We hire out finishing machines to print shops, often for a few weeks at a time and to operators who have never used them.
We need an automatic paper drill with a worktable, to put holes in stacks of printed hang-tag sheets before they are cut apart.

1. Volume is 120 machines a year. We aim to pay no more than €14,000 each.
2. It takes sheets up to 500 x 600 mm, in hand-loaded stacks up to 40 mm high and 12 kg. The work surface is 800 mm above the floor, level with our stock trolleys.
3. It drills holes of 3 to 7 mm anywhere on the sheet, to a pattern entered at the machine. Hole centres can be as close as 6 mm to the two reference edges.
4. It makes 60 holes a minute at 60 mm spacing, through the full stack. The bottom sheet is cut cleanly and the work surface stays unmarked.
5. Blunt tools are normal in hire. The machine must stand 980 N of thrust at the bit.
6. Sites offer 220 V single phase, of which we can count on 1.5 kW, and compressed air at 0.5 to 0.6 MPa.
7. Paper waste is collected inside the machine, at least 20 litres of it, and emptied without tools.
8. On an emergency stop, travel ends within 25 mm and the bit leaves the stack. Releasing the stop must not restart anything.
9. The machine is at most 1.2 m wide, 1.75 m deep and 1.65 m high with its moving parts in any position, and at most 550 kg, for our vans and tail lifts.
10. Paper dust is everywhere, and wrong patterns will be entered. Running to the end of travel must do no damage. Motors and wear parts must be catalogue goods, in as few types as possible.

---

### What a loose stack asks for

The sheets lie against a rear stop and two side stops. The bit travels 674 mm fore and aft and 550 mm across. At the ends of travel its axis is 5 mm from the stop faces, inside the 6 mm asked. On the far sides it runs past the edges of a 500 x 600 sheet.

The main load is 980 N upward at the bit, with the same force down on the table. Sixty holes a minute leaves one second for a move, a stroke down and a stroke up.

### Keep the paper still and move the drill

A moving table would make a simpler machine, but the stack is loose between holes. Paper on paper, at a friction of about 0.3, slips at 3 m/s², and an emergency stop brakes three times harder. So the table is fixed and a bridge carries the drill.

The bridge's uprights stand on a 20 mm tie plate that passes under the table on four guide blocks. One screw on each side would need two synchronised drives. One central screw is cheaper, and the guides can take the racking: 25 kg of carriage and head, 275 mm off centre at 9.5 m/s², gives 65 N m, or about 200 N per block. Braking also tips the bridge, whose mass sits about 0.3 m above the screw: 172 kg x 9.5 m/s² x 0.3 m, over blocks 160 mm apart, adds about 1.5 kN per block.

### One drive kit for both level axes

Each axis has a 400 W servo, a disc coupling and a 20 x 10 ball screw. The screw force is 2π x 1.27 N m x 0.9 / 0.01 m = 718 N, or 2,150 N at peak. Peak torque is 3.8 N m against the coupling's 4 N m.

The bridge with all it carries is about 172 kg, and the screw's inertia adds the equivalent of 54 kg. Rated force therefore gives 3.2 m/s², and 60 mm takes 0.27 s. Top speed is 3,000 rpm x 10 mm = 500 mm/s. The X screw's longest free length is about 840 mm. With a 17 mm root, and 20% kept in hand, it may turn at about 3,600 rpm.

### Air for the stroke

A third servo kit would give only 718 N rated, and would add a drive and a screw. A 50 mm air cylinder gives 1,963 mm² x 0.5 MPa = 982 N, and the site already has air. Its 75 mm stroke at 250 mm/s takes 0.3 s each way, so a hole takes about 0.87 s.

The bit is 100 mm ahead of the cylinder. That 98 N m falls on four blocks, 80 mm apart in height, at about 610 N each. Two extension springs carry the head, so it hangs clear of the paper when the air is off.

### One millimetre of depth to spend

A 3 mm backing board lies under each stack, and the bit is set to end 1 mm into it. Flexing eats into that millimetre.

- **Table:** a 19 mm steel plate with a 1 mm stainless skin, held at its corners. As a beam of 1,000 mm span it sags about 0.3 mm under thrust and stack, and 0.2 mm under its own weight. A 40 mm plate would add about 130 kg and break the mass limit. Deep ribs would hit the tie, whose top is 21 mm below the table.
- **Beam:** a 25 x 200 mm flat bar on edge. Thrust 200 mm ahead of it twists it by about 0.5 mrad at mid-span, which lifts the bit 0.1 mm. A box tube would twist less, but needs end plates welded in and machined. The bar takes the rail and end threads directly.

About 0.4 mm of bite is left in the middle of the table, before the give of tie and guides and errors of shimming. Midway along the table's sides, where it twists too, about 0.3 mm is left.

### Holding paper beside the stops

A foot on two 10 mm stainless shafts lands 5 mm before the bit. Its spring presses with 92 N at rest and 202 N at full lift. A round foot would hit the stops, so this one is a fork that ends 4 mm from the bit's axis on the two stop sides and passes them by 1 mm.

The hollow bit sends the paper plugs up through the spindle and out of a side port. Suction takes them through a nozzle and hose to a bin in the base. The nozzle's passage widens from 20 to 25 mm and never rises, so there is no dip for plugs to settle in. The nozzle is sintered in PA12, since a mould would not pay at this volume.

### A frame that need not be true

At 120 a year and this price, castings lose to sawn tube, flat bar and laser-cut sheet. A welded frame is not accurate, so accuracy is added afterwards:

- The X screw's two end seats are bored in line after welding.
- The rail beams are milled on both faces and stand on shims that peel in 0.05 mm steps. The table and the X nut seat are shimmed too.
- The screw is fixed at the rear and floats at the front, with 5 mm free beyond its end.

Most covers are 1.2 and 1.5 mm sheet, bent and powder coated. The screws' drive and tail housings, the carriage plate, the slide block and the motor shelf are turned or milled from aluminium.

Rails, screws, bearings, motors, air parts and switchgear are bought. All twelve guide blocks are size 20.

### Cables, and what a stop does

Cables leave the console, roll in a drag chain beside the frame, climb to a box on the right upright and cross to the carriage in a second chain. The suction hose arches from the head through an eye under the hood's rear lip.

The stop button, or opening the hood door, opens a relay. The valve springs back and raises the head, and the servos brake. Half a second later the main contactor drops. Restarting takes a reset and then a start.

### Building and servicing

Weld and coat the frame, fit the base units, then shim the rails and fit the tie, X screw and table. Build the bridge and head on a bench and lower them onto two pins. The side box, rear housing, console, hood and doors follow.

The bit is changed below the hood with one set screw. Depth is set at two knurled nuts behind the hood door, 1 mm a turn. The electrics are behind the console door.

### Check against the brief

1. **Price:** not costed; to be priced against the €14,000 before release. The shared drive kit, the air cylinder and the sawn and sheet construction serve it.
2. **Stack and height:** met. The stops are 52 mm high and back a 48 mm stack on its board. The table is at 800 mm.
3. **Holes:** met for position, at 5 mm from the stops. The program for entering patterns at the touch screen, and bits other than 6 mm, are still to be added and tested. When only the fork lands on a stack's edge, the rods give by an estimated 0.8 to 1.8 mm, against 4.5 mm round a 7 mm bit; brass ones would give up to 3.6 mm. To be tested.
4. **Rate and clean cut:** 69 a minute by calculation, if paper allows 250 mm/s; valve and settling must fit in the 0.13 s that 60 a minute leaves. The bite in the middle of the table is thin. Both to be tested; half a turn of the depth nuts adds 0.5 mm. The work surface stays unmarked, 2 mm below the bit as set; two turns deeper would reach it.
5. **Thrust:** the parts worked out hold. Under thrust the slide's guide blocks see 610 N and the others about 1 kN at most, against 17 kN. The beam's left joint sees 169 N m against about 338 N m. The table sees about 10 MPa with its own weight. At 0.6 MPa of air these loads rise by up to a fifth. The whole path is to be proof-loaded. At the bottom of a full stack the head springs take a net 160 N and the presser 180 N, which leaves about 640 N at the bit; if blunt bits need more, the cylinder must grow.
6. **Supply:** air met, with the stroke worked out at 0.5 MPa. The four main motors add up to 1,540 W at their shafts, but the servos work only between holes. Mean draw is to be measured; above 1.5 kW, a smaller blower is needed.
7. **Waste:** the bin holds 23 litres to the brim, and 20 litres lying level end 28 mm below it. Whether the plugs spread that evenly is to be tested. Emptying without tools is met: the lid lifts off with its hoses still clamped on, and the bin comes out behind a magnetic door.
8. **Stop:** 0.5² / (2 x 9.5) = 13 mm plus reaction time, for which 24 ms are left. To be tested; a slower reaction needs a lower top speed. The valve's return lifts the bit clear. Restart is blocked.
9. **Size:** met without the guards, 1,075 x 1,585 x 1,456 mm, or about 1,650 deep with the bridge right forward and the hood door open. Mass is estimated at about 485 kg (bridge 172, table 124, frame and rails 94, covers and units about 95) and is to be weighed.
10. **Hard use:** limit switches come first, then polyurethane buffers. A full-speed hit is to be tested. The guides have wipers but no bellows. The console's fan blows in unfiltered air and needs a filter. Motors, guides, ball screws, felt rings and the presser's shafts are catalogue goods. Both felt rings are 26 x 38 x 5 mm, and their 37 mm seats squeeze them onto the spindle. But the presser's spring is made to drawing. That misses the brief: a catalogue spring must replace it, and the pressing force and the rods' give have to be worked out again.

Two weak spots remain. The 278 mm between table and hood is open to hands, so guarding must be assessed before hire. Fixed guards and an interlocked front door on the stop relay must enclose the bridge's whole travel; the spindle's run-down decides whether the door must also lock, and size, mass and price have to be checked again. The blower's mounting studs end 3 mm below the frame tubes, and loose battens can slip, so 8 mm strips are welded under the two lower side tubes and keep lifting forks 5 mm below the studs. Only labels on the base keep the forks to the sides: put in under the console or the rear housing, 1,150 mm forks end at least 100 mm short of the far tube, and the machine can tip onto the studs. Bars under the front and rear cross tubes must block them there.

The model that follows doesn't yet have the guards, the fork bars, a catalogue presser spring, the fan's filter, the pattern program or the other bits. All hold up its release: the first two because someone could be hurt, the others because your brief calls for them.

design.py (build123d, millimetres) builds the pieces and their assembly, and ends with product, the parts list, where each made piece names the folder of its shop programs. Its other words: bodies: what moves as one, the first standing still; joins: how the copies of a body hold; joints: a tree, each at 0 in the pose drawn; holds_by: the pair that keeps a setting, or hand, or load; stops: copies that meet at the end of a range; couples: gears, screws, belts and cables; followers: pushed along until they touch; springs: their two ends; cables: drawn only; order: each copy with the way it comes from, and how far; show: about six seconds of the product at work; carries: the load of its use; yearly: how many are made in a year; spec: the ratings, loads, sizes and flows of such a product; drives: what moves each axis; tools: tool points with their payload; unit: two parts of one bought reducer or screw. Part 1 of 4:

FILE: design.py
"""Gantry hang-tag drill. The bridge (X) runs along y, the carriage (Y) along x, the slide (Z) carries a hollow paper bit."""
from functools import cache
from math import cos, radians, sin, sqrt, tan

from build123d import *


UP, DOWN, LEFT, RIGHT, FRONT, REAR = (Vector(v) for v in ((0, 0, 1), (0, 0, -1), (-1, 0, 0), (1, 0, 0), (0, -1, 0), (0, 1, 0)))
ON_BASE = (Align.CENTER, Align.CENTER, Align.MIN)
SIDES = (-1, 1)


def grid(across, along):
    """The four corners of a centred hole pattern."""
    return [(i * across / 2, j * along / 2) for i in SIDES for j in SIDES]


def square_on(circle):
    """Four holes at 45 degrees on a pitch circle."""
    return grid(circle / sqrt(2), circle / sqrt(2))


def row(count, step):
    return [(k - (count - 1) / 2) * step for k in range(count)]


# ---- Standard sizes
pitch = {3: 0.5, 4: 0.7, 5: 0.8, 6: 1, 8: 1.25, 10: 1.5, 12: 1, 16: 1.5, 20: 1}
clearance = {3: 3.4, 4: 4.5, 5: 5.5, 6: 6.6, 8: 9, 10: 11}
sunk = {5: (9.5, 5.5), 6: (11, 6.5), 8: (14, 9), 10: (17.5, 11)}  # counterbores for ISO 4762 heads: diameter, depth
clinch_hole = {4: 5.4, 5: 6.4}
standoff_hole = {3: 4.2, 5: 7.1}
rivet_nuts = {6: (9, 13), 8: (11, 14)}  # hole, length as set
dowel_seat = 7.98  # reamed under size for the pressed end of an 8 m6 dowel
diamond_d, diamond_l, diamond_in = 8, 20, 10  # diamond locating pin: its m6 shank, its length, and how deep it is pressed in
diamond_head_d, diamond_head_l, diamond_land, diamond_flank = 7.97, 11, 1.6, 30  # two lands bear in an 8 H7 hole; the flanks fall away at this angle
lead_in = 0.5
shell_t, door_t, bracket_t = 1.5, 1.2, 2  # sheet gauges; every bend has an inside radius of one thickness
grommet_hole, grommet_bore = 48, 40
peel_t, peel_size, peel_slot = 1, (22, 25), 9  # slotted shims, peeled in steps of 0.05 to line up rails, ball nut and table

# ---- Frame and table
frame_w, frame_l, table_z = 730, 1080, 800
table_plate, table_t, skin_t = 20, 19, 1  # the plate is milled flat on both faces
frame_top = table_z - skin_t - table_t - peel_t
tube_s, tube_l, tube_wall, tube_r = 40, 60, 4, 5
foot_w, foot_l, foot_t = 90, 110, 8
cap_t, cap_ear, cap_hole = 10, (55, -8), (42, 10)  # the table is screwed to the ears from below
leg_x, leg_y = (frame_w - tube_s) / 2, tube_l / 2
cross_l, side_l = frame_w - 2 * tube_s, frame_l - 2 * tube_l
lower_z, upper_z = 125, 630  # middles of the frame's two tiers
strip_w, strip_l, strip_t = 30, 900, 8  # under the lower side tubes: they keep lifting forks 5 below the blower's studs
label_size = (120, 28, 0.3)  # on the lower tubes: forks go in from the sides only
bay_z0, bay_z1 = lower_z + tube_s / 2, upper_z - tube_s / 2
deck_z = upper_z + tube_s / 2
ledge_w = 80
rail_beam_wall, rail_beam_r, rail_beam_skim = 6, 8, 1
rail_beam_bolt_ys, ledge_hole, ledge_access = row(5, 220), 8, 14  # the beams are bolted down on shims, and shift 1 each way
end_plate_t, spot_face, end_plate_y = 12, 1, 6  # the X screw's seats are bored and faced in line on the welded frame
end_seat_t = end_plate_t - spot_face
housing_bolt_zs = (470, 660)  # console and rear housing on the legs
panel_screw_xs = row(3, 250)
panel_gap, panel_y, panel_depth, panel_lip = 3, 6, 38, 20
tray_gap = 2  # between the panels or the pan and the welded frame, packed at the screws
pan_z, pan_h, pan_screw_z, pan_screw_ys = 112, 30, 130, row(3, 400)  # floor pan
stop_w, stop_h = 30, 52  # backs a stack of 48 on its board of 3
rear_stop_at, rear_stop_l, rear_stop_holes = (25, 803), 390, row(3, 165)  # the bit comes to 5 from the rear stop and from the side stops
side_stop_x, side_stop_ys, side_stop_l, side_stop_holes = 295, (392, 708), 140, row(2, 100)

# ---- Doors, handles and catches
door_depth, door_gap = 8, 2
magnet_d, hood_magnet_d, magnet_h = 20, 16, 7  # pot magnets behind the doors
tab_w, tab_l, short_tab, long_tab, long_tab_t = 24, 25, 12, 32, 3
side_door_l, side_door_z0 = side_l - 2, bay_z0 + short_tab - magnet_d / 2 - door_t - 3
side_door_z1 = bay_z1 - short_tab + magnet_d / 2 + door_t
side_magnet_ys = row(2, side_l - tab_w - 4)  # in the door's corners: it hangs on the upper pair, and its end flanges keep it from sliding
handle_span, handle_d, handle_h = 96, 8, 22
side_handle_ys, side_handle_z = row(2, 594), 545
console_handle_xs, console_handle_z = row(2, 436), 648

# ---- Console
console_d, console_z0, desk_z0, desk_angle = 245, 340, 720, 21
desk_y1 = -console_d + (table_z - desk_z0) / tan(radians(desk_angle))
console_door_w, console_door_z0, console_door_z1 = 698, 357, 700
console_magnet_zs = (console_door_z0 + door_t + magnet_d / 2 + 3, console_door_z1 - door_t - magnet_d / 2)  # the door hangs on the upper pair
legend_w, legend_l, legend_t, legend_s = 722, 213, 1, 112  # s runs up the desk from its front edge
legend_screws = [(x, s) for x in row(3, 350) for s in (15, 209)]
button_hole, jog_hole, button_s = 22.4, 12.2, 110
stop_x, selector_x, green_x, red_x = (-168 + x for x in row(4, 60))
jog_buttons = [(-6, 142), (-6, 80), (-31, 111), (19, 111), (69, 142), (69, 80)]
screen_at, screen_size, screen_cut = (208, 114), (200, 146), (192, 138)  # 7 inch panel cut-out
screen_clamps = grid(120, 148)
fan_y, fan_z, fan_t, fan_hole, fan_screws = -132, 523, 25, 116, grid(105, 105)  # 120 mm fan
outlet_y, outlet_zs, outlet_size = -170, [520 + z for z in row(11, 14)], (80, 6)
console_exit = (-50, 645)  # cables to the bridge
regulator_at, regulator_holes = (-70, 500), row(2, 44)
cable_holes = [(280, 560), (280, 490)]  # power and signal through the base
backplate_at, backplate_size, backplate_holes, standoff_l = (-45, 510), (550, 300), grid(520, 270), 10
servo_drive_at, servo_drive_holes = [(-265, 560), (-205, 560)], [(0, -86), (0, 86)]
inverter_at, inverter_holes = (-130, 565), [(0, -77), (0, 77)]
filter_at, filter_holes = (-250, 410), [(-48, 0), (48, 0)]
board_at, board_size, board_holes = (-132, 415), (110, 70, 1.6), grid(100, 60)
board_supply_x, board_input_x, board_channel_xs, board_terminal_y = -36, 30, row(3, 28), 28
din_x, din_zs, din_l, din_holes = 65, (585, 440), 270, row(3, 120)  # EN 60715 rail, 35 x 7.5
wire_lanes = (668, 510, 368)  # above, between and below the two rails
servo_drive_size, inverter_size = (45, 160, 140), (72, 142, 125)
earth_bar_at, earth_bar_holes = (90, 375), [(-45, 0), (45, 0)]
console_earth, frame_earth, rear_earth, bridge_earth = (280, 390), (250, 690), (140, 560), (320, 1060)  # x and z of the earth points
earth_stud_d = 5

# ---- Rear housing, blower and bin
rear_d, rear_knee_z, rear_z0, rear_flange = 230, 430, 275, 36
lid_w, lid_l, lid_screws = 700, 226, grid(640, 198) + [(0, -99), (0, 99)]
hatch_size = (664, 172)
hose_at, hose_d, hose_bore, cuff_l = (305, 1240), 34, 30, 24
hose_low_z = 500  # where the hose enters the base
plug_hole = 16  # driver access, closed by plugs
inlet_at, inlet_cut, inlet_holes = (200, 560), (32, 25), row(2, 48)  # IEC 60320 C20 inlet
blower_at, blower_rise, blower_holes, mount_h = (170, 800), 128, grid(200, 80), 15
blower_ports, port_d, filter_l = [(x, -90, 42) for x in row(2, 90)], 41.91, 170  # inlet and outlet, G1 1/4
bin_at, bin_w, bin_l, bin_h, bin_t = (-150, 720), 300, 360, 220, 2  # on the suction side
bin_ports, spigot_l, spigot_in = [(-70, 100), (70, -100)], 45, 12  # from the head, to the filter
bin_lid_lap, gasket_w, gasket_t, gasket_squeeze = 7, 14, 6, 2

# ---- Guides and ball screws, alike on X and Y
rail_pitch, rail_w, rail_h, rail_seat = 60, 20, 17.5, 9  # size 20 profile rail; seat: under the screw's head
block_h, block_holes = 30, grid(32, 36)
x_rail_l, x_rail_holes, x_rail_x = 940, row(16, rail_pitch), 310
y_rail_l, y_rail_holes, y_rail_zs = 750, row(12, rail_pitch), (1033, 1183)
x_rail_z = deck_z + peel_t + tube_l - 2 * rail_beam_skim
lead, screw_d, journal_d = 10, 20, 15
nut_d, nut_holes = 36, square_on(47)  # SFS2010 ball nut
seat_w, seat_l, seat_rise, seat_h, seat_holes = 64, 40, 25, 48, grid(50, 24)  # nut seat
housing_d, housing_l, pilot_d, pilot_l, screw_pass = 84, 80, 40, 4, 27  # drive housing
bearing_d, bearing_w, shim_t, pilot_gap = 32, 9, 0.5, 0.3  # 7002 and 6002; the screws clamp the outer rings through a chosen shim
servo_holes, servo_pilot = square_on(70), 50  # 60 mm servo flange
chamber_d, window_z, window_size = 44, 48, (20, 44)
spacer_l, coupling_z, coupling_turn, coupling_screws = 6, 31, 22, [(11, 4, 6.5), (11, 4, 28.5)]
tail_d, tail_flange_d, tail_flange_t, tail_holes = 62, 90, 8, square_on(76)
tail_room = 4  # the bearing's seat runs on into the flange, and takes up the welded frame's length
tail_journal_d = journal_d + 0.01  # k5, tight in the 6002
buffer_d, buffer_l, buffer_stud = 20, 15, 18
x_travel, y_reach = (-626, 48), 275  # the tie stops 25 short of the legs, clear of a finger
sensor_rise, sensor_reach, sensor_holes = 20, 28.5, [(-8, 15), (8, 15)]  # sensor brackets
x_sensor_ys, y_sensor_xs = (81, 965, 999), (-285, 248, 285)  # limit, home, limit

# ---- Bridge
bridge_w, bridge_l, bridge_y, tie_t = 820, 236, 829, 20
tie_z = x_rail_z + block_h
x_block_ys = row(2, 160)
x_screw_z = tie_z - peel_t - seat_rise
upright_t, upright_z0, upright_z1 = 30, tie_z + tie_t, 1205
upright_x, span = (bridge_w - upright_t) / 2, bridge_w - 2 * upright_t
upright_bolt_ys, hood_screw_ys = row(3, 100), (-95, 70)
upright_dowel_ys = row(2, 100)  # round dowel, diamond pin; under the right upright only; the left one stands where the beam puts it
bridge_y0, bridge_y1 = bridge_y - bridge_l / 2, bridge_y + bridge_l / 2
beam_t, beam_h = 25, 200
beam_y0, beam_y, beam_z0 = bridge_y1 - beam_t, bridge_y1 - beam_t / 2, upright_z1 - beam_h
beam_screw_zs = {-1: (1035, 1110, 1185), 1: (1020, 1060, 1150, 1190)}  # by side; those on the right clear the drive housing
beam_dowel_zs = {-1: (1070, 1150), 1: (1040, 1170)}  # by side: round dowel, diamond pin
y_screw_y, y_screw_z = beam_y0 - seat_rise, sum(y_rail_zs) / 2
y_buffer_at = (864, 1060)
hood_y0, hood_y1, hood_z0, hood_skirt_z, hood_z1, hood_lip = 560, 1185, 1078, 1035, 1455, 36
hood_door_x0, hood_door_x1, hood_door_z0, hood_door_z1 = 73, 367, 1096, 1438
hinge_in, hinge_gap, hinge_play, hinge_ear, hinge_tab = 11, 1.6, 0.6, 22, (30, 20, 4)  # pins inside the door
hood_magnet_x = 100
switch_d, switch_tab_y, switch_reach = 12, 15, 12  # the door's safety switch, above its magnet
hanger_x, hanger_y, hanger_w, hanger_base, hanger_drop = 248, hood_y1 - hood_lip + 2, 50, 30, 72  # carries the hose clear of the stack
hanger_eye, hanger_holes = 40, [(x, 17) for x in row(2, 30)]
pull_at, pull_size, pull_cut = (122, 1267), (43, 101), (36, 92)
box_l, box_z0, box_z1, box_lid_depth, box_back_t = 250, 960, 1200, 20, 3
box_screws = [(730, 1000), (730, 1160), (810, 1160), (910, 1000)]
box_lid_x, box_lid_holes = 651, row(2, 160)
box_floor_hole, box_rear_hole = (485, 790), (480, 1015)  # the cables go on under the hood's skirt
duct_x0, duct_x1, duct_flare, duct_y, duct_z0, duct_depth = 433, 524, 14, 715, 815, 60
duct_screw_xs, stay_screw_ys, stay_screw_z = (455, 500), (747, 765), 780
chain_w, chain_h, chain_holes = 84, 35, [(38, -37), (38, 37)]  # end links of a 25 x 50 drag chain
x_chain_x, x_chain_z, x_chain_ys = 477, 760, (500, 775)  # the moving end hangs under z; fixed and moving mouth
x_trough_w, x_trough_l, x_trough_z, x_trough_screw_ys = 165, 900, 613, row(5, 195)
y_chain_y, y_chain_x = 1002, 30
y_trough_w, y_trough_l, y_trough_z, y_trough_screw_xs = 108, 700, 1128, row(3, 300)
trough_h, trough_lip, trough_screw_h = 35, 14, 21
junction_at, junction_holes = (150, 1180), [(-48, 0), (48, 0)]

head_x, head_w = 230, 170
y_block_xs = row(2, 90)
packer_t, packer_h = 20, 44
carriage_t, carriage_z0, carriage_z1 = 15, 1005, 1280
carriage_y1 = beam_y0 - block_h - packer_t
carriage_y0 = carriage_y1 - carriage_t
target_z = upright_z1 + sensor_rise
z_rail_l, z_rail_holes, z_rail_xs, z_block_zs = 270, row(5, rail_pitch), row(2, 90), (1126, 1206)
z_rail_z = (carriage_z0 + carriage_z1) / 2
bar_t, top_bar_screw_xs = 20, (-75, -56, 56, 75)
cylinder_y, cylinder_w, cylinder_l, cylinder_holes, cylinder_ports, rod_pass = 835, 64, 118, grid(50, 50), (15, 103), 35
arm_w, arm_t, arm_y1, arm_screw_xs, arm_screw_z = 120, 3, 1046, row(2, 40), 1262
arm_notch_y, arm_notch_r = 964, 3  # the Y drag chain bends down straight from its end link
valve_y, valve_holes, arm_junction_y = 916, [(-30, 0), (10, 0)], 944
z_travel = (-55, 20)  # at the lower end the bit is 1 deep in the backing board of 3 that goes under each stack
shelf_z, shelf_t, shelf_y0, shelf_nose = 1085, 15, 636, 76
slide_z, slide_z1, slide_t = shelf_z + shelf_t, 1252, 25
slide_y1 = carriage_y0 - block_h
slide_y0, slide_y = slide_y1 - slide_t, slide_y1 - slide_t / 2
rib_w, rib_h = 44, 28  # the rib between the guide blocks takes the cylinder's thrust
slide_screw_xs, slide_dowel_xs = row(3, 45), row(2, 32)  # round dowel on the left, diamond pin on the right
joint_z, joint_l, notch_w = slide_z + 99, 54, rib_w  # the floating joint stands on the rib, in a notch of the slide block
spring_xs, spring_y, spring_zs = row(2, 158), slide_y0 - 16, (1120, carriage_z1 + bar_t / 2)
stud_l, head_spring_d, head_spring_wire = 20, 30, 3
depth_rod_x, depth_rod_d, depth_rod_l, depth_rod_in, depth_nut_d, depth_nut_h = 64, 12, 150, 15, 32, 10  # two knurled nuts above the motor set the depth, 1 a turn

# ---- Spindle and presser
spindle_y, tip_z, presser_lead = 735, 857, 5
motor_pilot, motor_holes, motor_shaft_d, motor_shaft_l = 70, square_on(85), 14, 30  # IEC 71 B14 flange
quill_d, quill_z0, quill_bore = 64, 1010, 40  # the spindle housing
quill_flange_d, quill_flange_t, quill_spigot = 100, 10, 10  # it shares the shelf's bore and the four screws with the motor
spindle_journal, spindle_bearing_d, spindle_bearing_w, spindle_nut_h = 20, 47, 14, 10  # a pair of 7204 B takes the drilling thrust
spindle_nut_z, spindle_coupling_z, key_hole = quill_z0 + 2 * spindle_bearing_w, slide_z - motor_shaft_l - 19, 9
chuck_z, chuck_d, chuck_h, nose_d, nose_h = 915, 32, 33, 16, 15
sleeve_d, sleeve_end_d, sleeve_end_l, sleeve_z1, sleeve_thread_l = 26, 12, 15, spindle_coupling_z + 13, 13
neck_d, neck_l = 20, 24  # room round the port for the paper plugs
shank_d, shank_l, bit_d = 11, 20, 6  # 11 mm shank of hollow paper bits
bit_screw_z, chip_bore, chip_port_d, chip_port_z = chuck_z + 12, 8, 10, 974
collar_d, collar_flange_t, collar_z0, collar_holes = 46, 7, 950, square_on(55)
collar_chamber, collar_floor, nozzle_nose, felt_t, felt_seat = 34, 8, 24, 5, 37  # a felt ring of 26 x 38 x 5 shuts each end of the chamber
air_hole_d, air_hole_zs = 10.5, [977 + z for z in row(3, 13)]  # let in the air that carries the plugs off
collar_plate_t = 6
collar_z1 = quill_z0 - collar_plate_t
nozzle_rows = [(23.5, 34, 934, 990), (56, 34, 937, 982), (185, 32, 948, 980), (255, 32, 948, 980)]  # from the spindle: y, width, bottom, top
nozzle_l, hose_z = 285, sum(nozzle_rows[-1][2:]) / 2
duct_rows = [(0, 20, chip_port_z), (24, 20, chip_port_z), (56, 22, 968), (185, 25, hose_z), (nozzle_l, 25, hose_z)]  # its passage only falls: y, diameter, z
nozzle_screw_ys = (44, 105)
nozzle_screws = [(x, y) for y in nozzle_screw_ys for x in row(2, 18)]
rod_d, rod_play, rod_x, rod_ys, rod_tap_l = 10, 0.01, -6, (-56, -86), 12
presser_t, presser_w, presser_reach, bush_d = 6, 20, 4, 12  # the foot ends 4 right of and behind the bit, so that it passes inside the stops
presser_slot = 16  # clears the largest bit when only the fork lands on the stack's edge and the rods give
presser_z = tip_z - presser_lead
presser_lift = chuck_z - presser_z - presser_t - 2
link_z, link_t = 934, 10
pillar_l, pillar_xs, spring_collar_z, set_collar_h = 200, row(2, 44), 1103, 10  # presser spring
rod_tops = (shelf_z - presser_lift, slide_z + pillar_l + 14)  # the short rod meets the shelf while the foot is still 2 under the chuck
presser_spring_d, presser_wire, presser_coils, presser_spring_free = 26, 3, 34, 225  # 2 N/mm: 92 N at rest, 202 N at full lift
spring_guide_d, spring_guide_l, spring_guide_t = 19, 60, 4
presser_spring_z = spring_collar_z + set_collar_h + spring_guide_t
presser_spring_l = slide_z + pillar_l - spring_guide_t - presser_spring_z


# ---- Features that many pieces share
def slab(xs, ys, zs, mode=Mode.ADD):
    with Locations((min(xs), min(ys), min(zs))):
        Box(*(abs(b - a) for a, b in (xs, ys, zs)), align=Align.MIN, mode=mode)


def boss(d, points, way, length, mode=Mode.ADD):
    with Locations(*[Plane(origin=p, z_dir=way) for p in points]):
        Cylinder(d / 2, length, align=ON_BASE, mode=mode)


def drill(d, points, way, depth):
    boss(d, points, way, depth, Mode.SUBTRACT)


def countersink(d, points, way):
    with Locations(*[Plane(origin=p, z_dir=way) for p in points]):
        Cone(d / 2, 0, d / 2, align=ON_BASE, mode=Mode.SUBTRACT)


def bore(d, points, way, depth):
    """A fitting bore with its lead-in."""
    drill(d, points, way, depth)
    with Locations(*[Plane(origin=p, z_dir=way) for p in points]):
        Cone(d / 2 + lead_in, d / 2, lead_in, align=ON_BASE, mode=Mode.SUBTRACT)


def tap(m, points, way, depth):
    """A blind thread, and the tap drill's run-on below it."""
    drill(m, points, way, depth)
    drill(round(m - pitch[m] + 0.01, 1), points, way, depth + 2 * pitch[m])


def counterbore(m, points, way, depth):
    drill(clearance[m], points, way, depth)
    drill(sunk[m][0], points, way, sunk[m][1])


def outline(points, plane=Plane.XY, radius=0, rounded=None):
    """A polygon; radius rounds all its corners, or only those listed."""
    with BuildSketch(plane) as sketch:
        Polygon(*points, align=None)
        if radius:
            fillet([v for v in sketch.vertices() if any((Vector(v) - Vector(p)).length < 0.01 for p in rounded or points)], radius)
    return sketch.sketch


def oblong(w, l, radius=0, at=(0, 0), plane=Plane.XY):
    with BuildSketch(plane) as sketch:
        with Locations(at):
            RectangleRounded(w, l, radius) if radius else Rectangle(w, l)
    return sketch.sketch


def hexagon(flats, z=0):
    with BuildSketch(Plane.XY.offset(z)) as sketch:
        RegularPolygon(flats / 2, 6, major_radius=False)
    return sketch.sketch


def spin(profile, mode=Mode.ADD):
    """Revolves (diameter, z) points about the z axis."""
    revolve(outline([(d / 2, z) for d, z in profile], Plane.XZ), Axis.Z, mode=mode)


def box_section(w, h, wall, radius, plane):
    with BuildSketch(plane) as sketch:
        RectangleRounded(w, h, radius)
        RectangleRounded(w - 2 * wall, h - 2 * wall, radius - wall, mode=Mode.SUBTRACT)
    return sketch.sketch


def flange(start, end, height, t):
    """Bends a flange up from the edge start-end of a sheet on z = 0 that lies to its left. Its outer face is 2 t beyond that edge."""
    along = Vector(end) - Vector(start)
    with BuildSketch(Plane(origin=start, x_dir=along.cross(UP), z_dir=-along)) as section:
        with BuildLine():
            Polyline((2 * t, 2 * t), (2 * t, height), (t, height), (t, 2 * t))
            RadiusArc((t, 2 * t), (0, t), t)
            Line((0, t), (0, 0))
            RadiusArc((0, 0), (2 * t, 2 * t), -2 * t)
        make_face()
    extrude(section.sketch, along.length, dir=along.normalized())


def tray(w, l, t, across, along):
    """A sheet w x l over its flanges, which are across high at the ends in y and along high at the sides in x."""
    x, y = w / 2 - 2 * t, l / 2 - 2 * t
    extrude(oblong(2 * x, 2 * y), t)
    for s in SIDES:
        flange((s * (x - t / 2), s * y), (-s * (x - t / 2), s * y), across, t)
        flange((s * x, -s * (y - t / 2)), (s * x, s * (y - t / 2)), along, t)


def channel(w, l, t, left, right):
    """A sheet w wide over its two flanges, which run along y."""
    x, y = w / 2 - 2 * t, l / 2
    extrude(oblong(2 * x, l), t)
    flange((-x, y), (-x, -y), left, t)
    flange((x, -y), (x, y), right, t)


def angle(w, base, height, t):
    """An angle w wide: the upright leg's outer face at y = 0, the base behind it."""
    slab((-w / 2, w / 2), (2 * t, base), (0, t))
    flange((-w / 2, 2 * t), (w / 2, 2 * t), height, t)


def folded(points, t, plane=Plane.YZ):
    """The section of a sheet whose outer face follows the points and turns left at each."""
    outer = [Vector(p) for p in points]
    normals = [UP.cross(b - a).normalized() for a, b in zip(outer, outer[1:])]
    inner = [p + (m + n) * (t / (1 + m.dot(n))) for p, m, n in zip(outer, normals[:1] + normals, normals + normals[-1:])]
    with BuildSketch(plane) as sketch:
        Polygon(*outer, *inner[::-1], align=None)
        for corners, radius in ((inner, t), (outer, 2 * t)):
            fillet([v for v in sketch.vertices() if any((Vector(v) - p).length < 0.01 for p in corners[1:-1])], radius)
    return sketch.sketch


# ---- Frame
def make_foot():
    with BuildPart() as foot:
        extrude(oblong(foot_w, foot_l, tube_r), foot_t)
    return foot.part


def make_leg():
    with BuildPart() as leg:
        extrude(box_section(tube_s, tube_l, tube_wall, tube_r, Plane.XY), frame_top - cap_t - foot_t)
        drill(rivet_nuts[8][0], [(0, -tube_l / 2, z - foot_t) for z in housing_bolt_zs], REAR, tube_wall)
        drill(rivet_nuts[6][0], [(0, tube_l / 2, tie_z + tie_t / 2 - foot_t)], FRONT, tube_wall)  # buffer
    return leg.part


def make_leg_cap():
    x, y = tube_s / 2, tube_l / 2
    corners = [cap_ear, (cap_ear[0], y), (-x, y), (-x, -y), (x, -y)]
    with BuildPart() as cap:
        extrude(outline(corners + [(x, cap_ear[1])], radius=tube_r, rounded=corners), cap_t, dir=UP)
        drill(clearance[8], [cap_hole], UP, cap_t)
    return cap.part


def make_cross_tube():
    with BuildPart() as tube:
        extrude(box_section(tube_l, tube_s, tube_wall, tube_r, Plane.YZ), cross_l / 2, both=True)
        drill(4, [(x, 0, tube_s / 2) for x in panel_screw_xs], DOWN, tube_wall)
    return tube.part


def make_lower_tube():
    with BuildPart() as tube:
        extrude(box_section(tube_s, tube_s, tube_wall, tube_r, Plane.XZ), side_l / 2, both=True)
        drill(4, [(tube_s / 2, y, pan_screw_z - lower_z) for y in pan_screw_ys], LEFT, tube_wall)
    return tube.part


def make_fork_strip():
    with BuildPart() as strip:
        extrude(oblong(strip_w, strip_l), -strip_t)
    return strip.part


def make_base_label():
    with BuildPart() as label:
        extrude(oblong(*label_size[:2], 3), label_size[2])
    return label.part


def make_ledge_tube(side):
    """The upper side tube, with the rail beam's screws inside it; the right one carries the cable trough."""
    x = side * (x_rail_x - (frame_w - ledge_w) / 2)
    with BuildPart() as tube:
        extrude(box_section(ledge_w, tube_s, tube_wall, tube_r, Plane.XZ), side_l / 2, both=True)
        drill(ledge_hole, [(x, y, tube_s / 2) for y in rail_beam_bolt_ys], DOWN, tube_wall)
        drill(ledge_access, [(x, y, -tube_s / 2) for y in rail_beam_bolt_ys], UP, tube_wall)
        if side > 0:
            drill(4, [(ledge_w / 2, y, x_trough_z + trough_screw_h - upper_z) for y in x_trough_screw_ys], LEFT, tube_wall)
    return tube.part


def make_rail_beam():
    top = tube_l / 2 - rail_beam_skim
    with BuildPart() as beam:
        extrude(box_section(tube_s, tube_l, rail_beam_wall, rail_beam_r, Plane.XZ), side_l / 2 - 2, both=True)
        split(bisect_by=Plane.XY.offset(top), keep=Keep.BOTTOM)  # the rail's milled seat
        split(bisect_by=Plane.XY.offset(-top), keep=Keep.TOP)  # the face on the shims
        drill(6, [(0, y, -top) for y in rail_beam_bolt_ys], UP, rail_beam_wall)
        drill(5, [(0, y, top) for y in x_rail_holes], DOWN, rail_beam_wall)
        drill(4, [(-tube_s / 2, y - frame_l / 2 + dy, top - dz) for y in x_sensor_ys for dy, dz in sensor_holes], RIGHT, rail_beam_wall)
    return beam.part


def make_front_plate():
    """Carries the X screw's tail housing; the ball nut passes its bore. The origin is on the screw's axis."""
    with BuildPart() as plate:
        slab((-cross_l / 2, cross_l / 2), (deck_z - x_screw_z, frame_top - x_screw_z), (-end_seat_t, spot_face))
        drill(tail_flange_d + 4, [(0, 0)], UP, spot_face)
        bore(tail_d, [(0, 0)], DOWN, end_seat_t)
        drill(5, tail_holes + [(frame_earth[0], frame_earth[1] - x_screw_z, spot_face)], DOWN, end_plate_t)
    return plate.part


def make_rear_plate():
    """Carries the X drive housing, and shuts its bearings in."""
    with BuildPart() as plate:
        slab((-cross_l / 2, cross_l / 2), (deck_z - x_screw_z, frame_top - x_screw_z), (-end_seat_t, spot_face))
        drill(housing_d + 4, [(0, 0)], UP, spot_face)
        drill(screw_pass, [(0, 0)], DOWN, end_seat_t)
        bore(pilot_d, [(0, 0)], DOWN, pilot_l)
        drill(clearance[6], servo_holes, DOWN, end_seat_t)
    return plate.part


def make_magnet_tab(height, t):
    with BuildPart() as tab:
        angle(tab_w, tab_l, height + magnet_d / 2 - 1, t)
        drill(clearance[4], [(0, 0, height)], REAR, t)
    return tab.part


# ---- Table
table_screws = grid(2 * (leg_x - cap_hole[0]), frame_l - 2 * (leg_y + cap_hole[1]))
stop_screws = [(rear_stop_at[0] + x, rear_stop_at[1] - frame_l / 2) for x in rear_stop_holes]
stop_screws += [(side_stop_x, y + dy - frame_l / 2) for y in side_stop_ys for dy in side_stop_holes]


def make_table():
    with BuildPart() as table:
        extrude(oblong(frame_w, frame_l, 3), -table_t)
        drill(8, table_screws, DOWN, table_t)
        drill(6, stop_screws, DOWN, table_t)
    return table.part


def make_table_skin():
    with BuildPart() as skin:
        extrude(oblong(frame_w, frame_l, 3), skin_t)
        drill(clearance[6], stop_screws, UP, skin_t)
    return skin.part


def make_stop(length, holes):
    with BuildPart() as stop:
        extrude(oblong(length, stop_w), -stop_h)
        counterbore(6, [(x, 0) for x in holes], DOWN, stop_h)
    return stop.part


# ---- Panels and doors: the outer face lies on z = 0, the flanges point up
rear_panel_holes = cable_holes + [(bin_at[0] + bin_ports[0][0], hose_low_z)]


def make_end_panel(holes):
    w, h = cross_l - 2 * panel_gap, bay_z1 - bay_z0 - 2 * tray_gap
    with BuildPart() as panel:
        tray(w, h, shell_t, panel_depth, panel_lip)
        drill(grommet_hole, holes, UP, shell_t)
        for s in SIDES:
            drill(clearance[4], [(x, s * h / 2, leg_y - panel_y) for x in panel_screw_xs], FRONT * s, shell_t)
    return panel.part


def make_front_panel():
    return make_end_panel([(-x, z - (bay_z0 + bay_z1) / 2) for x, z in cable_holes])


def make_rear_panel():
    return make_end_panel([(x, z - (bay_z0 + bay_z1) / 2) for x, z in rear_panel_holes])


def make_floor_pan():
    w = cross_l - 2 * tray_gap
    with BuildPart() as pan:
        tray(w, side_l - 2 * tray_gap, bracket_t, pan_h, pan_h)
        drill(clearance[6], [(blower_at[0] + x, blower_at[1] + y - frame_l / 2) for x, y in blower_holes], UP, bracket_t)
        for s in SIDES:
            drill(clearance[4], [(s * w / 2, y, pan_screw_z - pan_z) for y in pan_screw_ys], LEFT * s, bracket_t)
    return pan.part


def make_door(w, z0, z1, handle_places, handle_z):
    with BuildPart() as door:
        tray(w, z1 - z0, door_t, door_depth, door_depth)
        drill(clearance[4], [(x + s * handle_span / 2, handle_z - (z0 + z1) / 2) for x in handle_places for s in SIDES], UP, door_t)
    return door.part


def make_side_door():
    return make_door(side_door_l, side_door_z0, side_door_z1, side_handle_ys, side_handle_z)


def make_console_door():
    return make_door(console_door_w, console_door_z0, console_door_z1, console_handle_xs, console_handle_z)


# ---- Console: the origin is at the middle of its lower rear edge
console_profile = [(0, table_z - console_z0), (desk_y1, table_z - console_z0), (-console_d, desk_z0 - console_z0), (-console_d, 0), (0, 0)]
inside_w = frame_w - 2 * shell_t
button_xs = (stop_x, selector_x, green_x, red_x)


def desk_cuts(screw_hole):
    with BuildSketch() as cuts:
        with Locations(*[(x, button_s) for x in button_xs]):
            Circle(button_hole / 2)
        with Locations(*jog_buttons):
            Circle(jog_hole / 2)
        with Locations(*legend_screws):
            Circle(screw_hole / 2)
        with Locations(screen_at):
            RectangleRounded(*screen_cut, 1)
    return cuts.sketch


def make_console_wrapper():
    desk_face = Pos(0, -console_d, desk_z0 - console_z0) * Rot(desk_angle, 0, 0)
    opening = (console_door_w + 2 * door_gap, console_door_z1 - console_door_z0 + 2 * door_gap)
    with BuildPart() as wrapper:
        extrude(folded(console_profile, shell_t), inside_w / 2, both=True)
        extrude(desk_face * desk_cuts(clinch_hole[4]), -shell_t, mode=Mode.SUBTRACT)
        extrude(oblong(*opening, 1, (0, (console_door_z0 + console_door_z1) / 2 - console_z0), Plane.XZ.offset(console_d)), -shell_t, mode=Mode.SUBTRACT)
    return wrapper.part


def make_console_left():
    with BuildPart() as wall:
        extrude(outline(console_profile, Plane.YZ, 2 * shell_t, console_profile[1:-1]), shell_t, dir=LEFT)
        drill(fan_hole, [(0, fan_y, fan_z - console_z0)], LEFT, shell_t)
        drill(clearance[4], [(0, fan_y + y, fan_z - console_z0 + z) for y, z in fan_screws], LEFT, shell_t)
    return wall.part


def make_console_right():
    with BuildPart() as wall:
        extrude(outline(console_profile, Plane.YZ, 2 * shell_t, console_profile[1:-1]), shell_t, dir=RIGHT)
        with BuildSketch(Plane.YZ):
            with Locations(*[(outlet_y, z - console_z0) for z in outlet_zs]):
                SlotOverall(*outlet_size)
        extrude(amount=shell_t, mode=Mode.SUBTRACT)
        drill(grommet_hole, [(0, console_exit[0], console_exit[1] - console_z0)], RIGHT, shell_t)
        drill(clinch_hole[5], [(0, regulator_at[0] + y, regulator_at[1] - console_z0) for y in regulator_holes], RIGHT, shell_t)
    return wall.part


def make_console_back():
    with BuildPart() as wall:
        slab((-inside_w / 2, inside_w / 2), (-shell_t, 0), (shell_t, table_z - console_z0 - shell_t))
        drill(clearance[8], [(s * leg_x, 0, z - console_z0) for s in SIDES for z in housing_bolt_zs], FRONT, shell_t)
        drill(grommet_hole, [(x, 0, z - console_z0) for x, z in cable_holes], FRONT, shell_t)
        drill(tail_flange_d + 4, [(0, 0, x_screw_z - console_z0)], FRONT, shell_t)
        drill(clinch_hole[5], [(console_earth[0], 0, console_earth[1] - console_z0)], FRONT, shell_t)
        drill(standoff_hole[5], [(backplate_at[0] + x, 0, backplate_at[1] + z - console_z0) for x, z in backplate_holes], FRONT, shell_t)
    return wall.part


def make_legend_plate():
    with BuildPart() as plate:
        extrude(oblong(legend_w, legend_l, 2, (0, legend_s)), legend_t)
        extrude(desk_cuts(clearance[4]), legend_t, mode=Mode.SUBTRACT)
    return plate.part


def around(centre, holes):
    return [(centre[0] + a, centre[1] + b) for a, b in holes]


drive_screws = [p for at in servo_drive_at for p in around(at, servo_drive_holes)] + around(inverter_at, inverter_holes) + around(filter_at, filter_holes)
drive_screws += around(earth_bar_at, earth_bar_holes)
din_screws = [(din_x + x, z) for z in din_zs for x in din_holes]


def make_backplate():
    centred = (-backplate_at[0], -backplate_at[1])
    with BuildPart() as plate:
        extrude(oblong(*backplate_size, 5), -bracket_t)
        drill(clearance[5], backplate_holes, DOWN, bracket_t)
        drill(clinch_hole[4], around(centred, drive_screws + din_screws), DOWN, bracket_t)
        drill(standoff_hole[3], around(centred, around(board_at, board_holes)), DOWN, bracket_t)
    return plate.part


def make_relay_board():
    with BuildPart() as board:
        extrude(oblong(*board_size[:2]), board_size[2])
        drill(3.2, board_holes, UP, board_size[2])
    return board.part


# ---- Rear housing: the origin is at the middle of its upper front edge
rear_top = table_z - shell_t
rear_profile = [(1, rear_z0 - rear_top), (rear_d, rear_knee_z - rear_top), (rear_d, 0), (0, 0)]


def make_rear_wrapper():
    with BuildPart() as wrapper:
        extrude(folded(rear_profile, shell_t), inside_w / 2, both=True)
        extrude(oblong(*hatch_size, 10, (0, lid_l / 2)), -shell_t, mode=Mode.SUBTRACT)
        drill(clinch_hole[4], around((0, lid_l / 2), lid_screws), DOWN, shell_t)
        drill(plug_hole, [(s * leg_x, rear_d, z - rear_top) for s in SIDES for z in housing_bolt_zs], FRONT, shell_t)
        inlet = (inlet_at[0], inlet_at[1] - rear_top)
        extrude(oblong(*inlet_cut, 1, inlet, Plane.XZ.offset(-rear_d)), shell_t, mode=Mode.SUBTRACT)
        drill(clinch_hole[4], [(inlet[0] + x, rear_d, inlet[1]) for x in inlet_holes], FRONT, shell_t)
        drill(earth_stud_d, [(rear_earth[0], rear_d, rear_earth[1] - rear_top)], FRONT, shell_t)
    return wrapper.part


def make_rear_wall(side):
    """Lies flat, its depth along x and its height along y; the flange at the front bolts to the leg."""
    t, top, bottom = shell_t, -10, housing_bolt_zs[0] - rear_top - 60
    relief = [(0, top + t), (3 * t, top + t), (3 * t, top), (2 * t, top), (2 * t, bottom), (3 * t, bottom), (3 * t, bottom - t), (0, bottom - t)]
    with BuildPart() as wall:
        extrude(outline(rear_profile + relief, Plane.XY, 2 * t, rear_profile[1:3]), t, dir=UP)
        flange((2 * t, top), (2 * t, bottom), rear_flange, t)
        drill(clearance[8], [(0, z - rear_top, tube_s / 2) for z in housing_bolt_zs], RIGHT, t)
        if side > 0:
            mirror(about=Plane.XY, mode=Mode.REPLACE)
    return wall.part


def make_rear_lid():
    with BuildPart() as lid:
        extrude(oblong(lid_w, lid_l, 3), shell_t)
        drill(clearance[4], lid_screws, UP, shell_t)
        drill(grommet_hole, [(hose_at[0], hose_at[1] - frame_l - lid_l / 2)], UP, shell_t)
    return lid.part


# ---- Chip bin
def make_bin_body():
    with BuildPart() as body:
        channel(bin_l, bin_w - 2 * bin_t, bin_t, bin_h, bin_h)
    return body.part


def make_bin_end():
    corners = [(-bin_l / 2, 0), (bin_l / 2, 0), (bin_l / 2, bin_h), (-bin_l / 2, bin_h)]
    with BuildPart() as end:
        extrude(outline(corners, Plane.XY, 2 * bin_t, corners[:2]), bin_t, dir=UP)
        drill(clearance[4], [(s * handle_span / 2, bin_h - 60) for s in SIDES], UP, bin_t)
    return end.part


def make_bin_lid():
    """Lies on its gasket; the suction draws it tight."""
    with BuildPart() as lid:
        tray(bin_w + 2 * bin_lid_lap, bin_l + 2 * bin_lid_lap, bin_t, 24, 24)
        drill(hose_bore + 0.4, [(-x, y) for x, y in bin_ports], UP, bin_t)
        drill(clearance[4], [(x, 0) for x in row(2, handle_span)], UP, bin_t)
    return lid.part


def make_bin_spigot():
    with BuildPart() as spigot:
        boss(hose_bore, [(0, 0)], DOWN, spigot_l)
        drill(hose_bore - 4, [(0, 0)], DOWN, spigot_l)
    return spigot.part


# ---- Screw drives: z runs along the screw, outward in both housings
def make_drive_housing():
    c, nose, seat_end = lead_in, pilot_gap - pilot_l, 2 * bearing_w + shim_t - pilot_l
    outside = [(pilot_d - 0.03 - 2 * c, nose), (pilot_d - 0.03, nose + c), (pilot_d - 0.03, 0), (housing_d - 2 * c, 0), (housing_d, c), (housing_d, housing_l - c), (housing_d - 2 * c, housing_l)]
    motor_end = [(servo_pilot + 2 * c, housing_l), (servo_pilot, housing_l - c), (servo_pilot, housing_l - 4), (chamber_d, housing_l - 4), (chamber_d, seat_end + 4)]
    bearing_end = [(screw_pass, seat_end + 4), (screw_pass, seat_end), (bearing_d, seat_end), (bearing_d, nose + c), (bearing_d + 2 * c, nose)]
    with BuildPart() as housing:
        spin(outside + motor_end + bearing_end)
        tap(6, servo_holes, UP, 18)
        tap(5, [(x, y, housing_l) for x, y in servo_holes], DOWN, 12)
        with BuildSketch(Plane.XZ):  # reaches the coupling's screws
            with Locations((0, window_z)):
                SlotOverall(window_size[1], window_size[0], rotation=90)
        extrude(amount=-housing_d / 2, mode=Mode.SUBTRACT)
    return housing.part


def make_tail_housing():
    c, d = lead_in, tail_d - 0.03
    with BuildPart() as housing:
        spin([(0, tail_flange_t), (tail_flange_d - 2 * c, tail_flange_t), (tail_flange_d, tail_flange_t - c), (tail_flange_d, 0), (d, 0), (d, c - end_seat_t), (d - 2 * c, -end_seat_t),
              (bearing_d + 2 * c, -end_seat_t), (bearing_d, c - end_seat_t), (bearing_d, tail_room), (0, tail_room)])
        drill(clearance[5], tail_holes, UP, tail_flange_t)
    return housing.part


def make_bearing_spacer():
    with BuildPart() as spacer:
        spin([(journal_d + 0.1, 0), (screw_d, 0), (screw_d, spacer_l), (journal_d + 0.1, spacer_l)])
    return spacer.part


def make_nut_seat():
    with BuildPart() as seat:
        slab((-seat_w / 2, seat_w / 2), (seat_rise - seat_h, seat_rise), (-seat_l / 2, seat_l / 2))
        bore(nut_d, [(0, 0, -seat_l / 2)], UP, seat_l)
        tap(6, [(x, y, -seat_l / 2) for x, y in nut_holes], UP, 12)
        tap(6, [(x, seat_rise, z) for x, z in seat_holes], FRONT, 13)
    return seat.part


def make_sensor_bracket():
    with BuildPart() as bracket:
        angle(30, beam_t, sensor_rise + 12, bracket_t)
        with BuildSketch():  # slots set the switching point
            with Locations(*sensor_holes):
                SlotCenterToCenter(4, clearance[4])
        extrude(amount=bracket_t, mode=Mode.SUBTRACT)
        drill(8.5, [(0, 0, sensor_rise)], REAR, bracket_t)
    return bracket.part


# ---- Bridge
tie_block_screws = [p for s in SIDES for y in x_block_ys for p in around((s * x_rail_x, y), block_holes)]


def make_tie():
    with BuildPart() as tie:
        extrude(oblong(bridge_w, bridge_l), tie_t)
        drill(clearance[5], tie_block_screws, UP, tie_t)
        drill(clearance[6], seat_holes, UP, tie_t)
        counterbore(10, [(s * upright_x, y) for s in SIDES for y in upright_bolt_ys], UP, tie_t)
        for y, depth in zip(upright_dowel_ys, (tie_t, diamond_in)):  # the diamond pin stops on the floor of its seat
            bore(dowel_seat, [(upright_x, y, tie_t)], DOWN, depth)
    return tie.part


def make_upright(side):
    """The left one holds the Y screw's tail bearing, the right one its drive housing."""
    outer, inner, inward = side * upright_t / 2, -side * upright_t / 2, LEFT * side
    h, y, z = upright_z1 - upright_z0, y_screw_y - bridge_y, y_screw_z - upright_z0
    with BuildPart() as upright:
        extrude(oblong(upright_t, bridge_l), h)
        tap(10, [(0, v) for v in upright_bolt_ys], UP, 23)
        tap(6, [(0, v, h) for v in hood_screw_ys], DOWN, 13)
        counterbore(8, [(outer, beam_y - bridge_y, v - upright_z0) for v in beam_screw_zs[side]], inward, upright_t)
        bore(8, [(inner, beam_y - bridge_y, v - upright_z0) for v in beam_dowel_zs[side]], -inward, 12)
        tap(6, [(inner, y_buffer_at[0] - bridge_y, y_buffer_at[1] - upright_z0)], -inward, buffer_stud + 2)
        if side < 0:
            bore(bearing_d, [(inner, y, z)], -inward, 12)
        else:
            bore(8, [(0, v) for v in upright_dowel_ys], UP, 14)
            drill(screw_pass, [(outer, y, z)], inward, upright_t)
            bore(pilot_d, [(outer, y, z)], inward, pilot_l)
            counterbore(6, [(inner, y + a, z + b) for a, b in servo_holes], -inward, upright_t)
            tap(6, [(outer, a - bridge_y, b - upright_z0) for a, b in box_screws], inward, 12)
            tap(5, [(outer, v - bridge_y, stay_screw_z - upright_z0) for v in stay_screw_ys], inward, 10)
    return upright.part


def make_beam():
    """The origin is at the middle of the lower edge of the rails' face."""
    with BuildPart() as beam:
        slab((-span / 2, span / 2), (0, beam_t), (0, beam_h))
        tap(5, [(x, 0, z - beam_z0) for x in y_rail_holes for z in y_rail_zs], REAR, 13)
        for s in SIDES:
            tap(8, [(s * span / 2, beam_t / 2, z - beam_z0) for z in beam_screw_zs[s]], LEFT * s, 17)
            bore(dowel_seat, [(s * span / 2, beam_t / 2, z - beam_z0) for z in beam_dowel_zs[s]], LEFT * s, 10)
        tap(4, [(x + a, b, beam_h) for x in y_sensor_xs for a, b in sensor_holes], DOWN, 8)
        tap(5, [(bridge_earth[0], beam_t, bridge_earth[1] - beam_z0)], FRONT, 8)
        tap(4, [(x, beam_t, y_trough_z + trough_screw_h - beam_z0) for x in y_trough_screw_xs], FRONT, 8)
        tap(4, [(x, beam_t, z - beam_z0) for x, z in around(junction_at, junction_holes)], FRONT, 8)
    return beam.part


def make_trough(w, l, screws, chain):
    """A channel for a drag chain; its high flange screws to the machine."""
    with BuildPart() as trough:
        channel(w, l, bracket_t, trough_h, trough_lip)
        drill(clearance[4], [(-w / 2, y, trough_screw_h) for y in screws], RIGHT, bracket_t)
        drill(clinch_hole[4], chain, UP, bracket_t)
    return trough.part


def make_x_trough():
    x, y = x_chain_x - (frame_w + x_trough_w) / 2, x_chain_ys[0] - frame_l / 2
    return make_trough(x_trough_w, x_trough_l, x_trough_screw_ys, [(x + b, y - a) for a, b in chain_holes])


def make_y_trough():
    x = y_chain_y - bridge_y1 - y_trough_w / 2
    return make_trough(y_trough_w, y_trough_l, y_trough_screw_xs, [(x + b, -y_chain_x - a) for a, b in chain_holes])


# ---- Hood: the origin is at the middle of its upper front edge
hood_d, hood_front_h, hood_rear_h = hood_y1 - hood_y0, hood_z1 - hood_z0, hood_z1 - hood_skirt_z
hood_door_w, hood_door_h = hood_door_x1 - hood_door_x0, hood_door_z1 - hood_door_z0
hood_door_x, hood_door_z = (hood_door_x0 + hood_door_x1) / 2, (hood_door_z0 + hood_door_z1) / 2


def make_hood_wrapper():
    profile = [(hood_d - hood_lip, -hood_rear_h), (hood_d, -hood_rear_h), (hood_d, 0), (0, 0), (0, -hood_front_h), (hood_lip, -hood_front_h)]
    with BuildPart() as wrapper:
        extrude(folded(profile, shell_t), bridge_w / 2 - shell_t, both=True)
        extrude(oblong(hood_door_w + 2 * door_gap, hood_door_h + 2 * hinge_gap + hinge_play, 1, (hood_door_x, hood_door_z + hinge_play / 2 - hood_z1), Plane.XZ), -shell_t, mode=Mode.SUBTRACT)
        drill(plug_hole, [(s * upright_x, bridge_y + y - hood_y0) for s in SIDES for y in hood_screw_ys], DOWN, shell_t)
        drill(clinch_hole[4], [(hanger_x + x, hanger_y + y - hood_y0, -hood_rear_h) for x, y in hanger_holes], UP, shell_t)
    return wrapper.part

def make_hood_wall(side):
    """Lies flat, its depth along x and its height along y; the flange over the notch sits on the upright."""
    t, a, b, seat = shell_t, bridge_y0 - hood_y0 - 1, bridge_y1 - hood_y0 + 1, upright_z1 - hood_z1
    corners = [(b, -hood_rear_h), (hood_d, -hood_rear_h), (hood_d, 0), (0, 0), (0, -hood_front_h), (a, -hood_front_h)]
    notch = [(a, seat + 3 * t), (a + t, seat + 3 * t), (a + t, seat + 2 * t), (b - t, seat + 2 * t), (b - t, seat + 3 * t), (b, seat + 3 * t)]
    with BuildPart() as wall:
        extrude(outline(corners + notch, Plane.XY, 2 * t, corners[1:5]), t, dir=UP)
        flange(notch[2], notch[3], upright_t - 2, t)
        drill(clearance[6], [(bridge_y + y - hood_y0, seat, upright_t / 2) for y in hood_screw_ys], REAR, t)
        if side > 0:
            mirror(about=Plane.XY, mode=Mode.REPLACE)
    return wall.part


def make_hood_door():
    x, y = hood_door_w / 2 - 2.5 * door_t, hood_door_h / 2 - 2 * door_t
    with BuildPart() as door:
        tray(hood_door_w, hood_door_h, door_t, door_depth, door_depth)
        flange((-x, -y), (hinge_ear - x, -y), hinge_ear, door_t)
        flange((hinge_ear - x, y), (-x, y), hinge_ear, door_t)
        drill(6.3, [(hinge_in - hood_door_w / 2, -hood_door_h / 2, hinge_in)], REAR, hood_door_h)
        extrude(oblong(*pull_cut, 1, (hood_door_x - pull_at[0], pull_at[1] - hood_door_z)), door_t, mode=Mode.SUBTRACT)
    return door.part


def make_hinge_tab():
    w, l, t = hinge_tab
    with BuildPart() as tab:
        slab((-w / 2, w / 2), (shell_t - hinge_in, shell_t - hinge_in + l), (0, t))
        bore(5.98, [(0, 0, t)], DOWN, t)
    return tab.part


def make_switch_tab():
    with BuildPart() as tab:
        angle(tab_w, tab_l, long_tab + switch_d, long_tab_t)
        drill(switch_d + 0.5, [(0, 0, long_tab)], REAR, long_tab_t)
    return tab.part


def make_hose_hanger():
    """Lies upside down; its base screws under the hood's rear lip."""
    with BuildPart() as hanger:
        angle(hanger_w, hanger_base, hanger_drop + hanger_w / 2, shell_t)
        fillet(hanger.edges().filter_by(Axis.Y).group_by(Axis.Z)[-1], hanger_w / 2 - 2)
        drill(hanger_eye, [(0, 0, hanger_drop)], REAR, shell_t)
        drill(clearance[4], hanger_holes, UP, shell_t)
    return hanger.part


# ---- Side box: the origin is at the lower front corner against the upright
box_h = box_z1 - box_z0


def make_box_front():
    with BuildPart() as sheet:
        extrude(folded([(bridge_l, box_h), (0, box_h), (0, 0)], shell_t), box_l, dir=RIGHT)
    return sheet.part


def make_box_rear():
    x0, lid_x = bridge_w / 2, box_lid_x - bridge_w / 2
    with BuildPart() as sheet:
        extrude(folded([(shell_t, 0), (bridge_l, 0), (bridge_l, box_h - shell_t)], shell_t), box_l, dir=RIGHT)
        drill(grommet_hole, [(box_floor_hole[0] - x0, box_floor_hole[1] - bridge_y0)], UP, shell_t)
        drill(grommet_hole, [(box_rear_hole[0] - x0, bridge_l, box_rear_hole[1] - box_z0)], FRONT, shell_t)
        drill(clinch_hole[5], [(x - x0, duct_y + 20 - bridge_y0) for x in duct_screw_xs], UP, shell_t)
        drill(clinch_hole[4], [(lid_x, bridge_l / 2 + y) for y in box_lid_holes], UP, shell_t)
        drill(clinch_hole[4], [(lid_x, bridge_l, box_h / 2 + z) for z in box_lid_holes], FRONT, shell_t)
    return sheet.part


def make_box_back():
    with BuildPart() as plate:
        extrude(oblong(bridge_l - 2 * shell_t, box_h - 2 * shell_t, 2, (bridge_l / 2, box_h / 2), Plane.YZ), box_back_t)
        drill(housing_d + 4, [(0, y_screw_y - bridge_y0, y_screw_z - box_z0)], RIGHT, box_back_t)
        drill(clearance[6], [(0, y - bridge_y0, z - box_z0) for y, z in box_screws], RIGHT, box_back_t)
    return plate.part


box_lid_play = 0.6
box_lid_w, box_lid_h = (v + 2 * door_t + box_lid_play for v in (bridge_l, box_h))
box_lid_face = bridge_w / 2 + box_l + 4


def make_box_lid():
    """Bears on the box's floor and rear wall."""
    z, shift = box_lid_face - box_lid_x, box_lid_play / 2
    with BuildPart() as lid:
        tray(box_lid_w, box_lid_h, door_t, box_lid_depth, box_lid_depth)
        drill(clearance[4], [(x - shift, -box_lid_h / 2, z) for x in box_lid_holes], REAR, door_t)
        drill(clearance[4], [(-box_lid_w / 2, y - shift, z) for y in box_lid_holes], RIGHT, door_t)
    return lid.part


def make_cable_duct():
    """Lies on its front; the origin is at its upper left corner, and x runs to the machine's left."""
    t, w, h = bracket_t, duct_x1 - duct_x0 - 2 * bracket_t, box_z0 - duct_z0
    corners = [(0, -2 * t), (-w, -2 * t), (-w - duct_flare, 12 - h), (8 - w, -h), (0, -h)]
    lean = (Vector(corners[2]) - Vector(corners[1])).normalized()
    with BuildPart() as duct:
        extrude(outline(corners), t, dir=UP)
        flange(corners[0], (1 - w, -2 * t), 34, t)
        flange(Vector(corners[1]) + lean, corners[2], duct_depth, t)
        drill(clearance[5], [(duct_x0 - x, 0, 20) for x in duct_screw_xs], FRONT, t)
    return duct.part


def make_chain_bracket():
    """Welded to the duct; its left flange stays the duct against the upright."""
    t, y0 = bracket_t, duct_y + bracket_t
    mouth, left = x_chain_ys[1] - y0, bridge_w / 2 - x_chain_x
    with BuildPart() as bracket:
        angle(chain_w + 4, mouth, duct_z0 - x_chain_z + 35, t)
        slab((left + 2 * t, 0), (2 * t, mouth), (0, t))
        flange((left + 2 * t, mouth), (left + 2 * t, 20), stay_screw_z - x_chain_z + 10, t)
        drill(clinch_hole[4], [(b, mouth - a) for a, b in chain_holes], UP, t)
        drill(clearance[6], [(left, y - y0, stay_screw_z - x_chain_z) for y in stay_screw_ys], RIGHT, t)
    return bracket.part


# ---- Carriage
def make_packer():
    with BuildPart() as packer:
        extrude(oblong(head_w, packer_h), packer_t)
        drill(clearance[5], [(x + b, a) for x in y_block_xs for a, b in block_holes], UP, packer_t)
    return packer.part


carriage_block_screws = [(x + b, z + a) for x in y_block_xs for z in y_rail_zs for a, b in block_holes]


def make_carriage_plate():
    """The origin is at the middle of its lower front edge."""
    h = carriage_z1 - carriage_z0
    with BuildPart() as plate:
        slab((-head_w / 2, head_w / 2), (0, carriage_t), (0, h))
        counterbore(5, [(x, 0, z - carriage_z0) for x, z in carriage_block_screws], REAR, carriage_t)
        counterbore(6, [(b, 0, y_screw_z + a - carriage_z0) for a, b in seat_holes], REAR, carriage_t)
        drill(5, [(x, 0, z_rail_z + z - carriage_z0) for x in z_rail_xs for z in z_rail_holes], REAR, carriage_t)
        drill(8, [(0, 0, target_z - carriage_z0)], REAR, carriage_t)
        drill(5, [(x, 0, arm_screw_z - carriage_z0) for x in arm_screw_xs], REAR, carriage_t)
        tap(6, [(x, carriage_t / 2, h) for x in top_bar_screw_xs], DOWN, 13)
    return plate.part


def make_top_bar():
    """The origin of the top bar and the slide block is on the cylinder's axis."""
    front, rear = slide_y0 - cylinder_y, carriage_y1 - cylinder_y
    with BuildPart() as bar:
        slab((-head_w / 2, head_w / 2), (front, rear), (0, bar_t))
        bore(rod_pass, [(0, 0, bar_t)], DOWN, bar_t)
        drill(6, cylinder_holes, UP, bar_t)
        drill(depth_rod_d + 1, [(depth_rod_x, slide_y - cylinder_y)], UP, bar_t)
        drill(clearance[6], [(x, rear - carriage_t / 2) for x in top_bar_screw_xs], UP, bar_t)
        tap(6, [(x, front, spring_zs[1] - carriage_z1) for x in spring_xs], REAR, 13)
    return bar.part
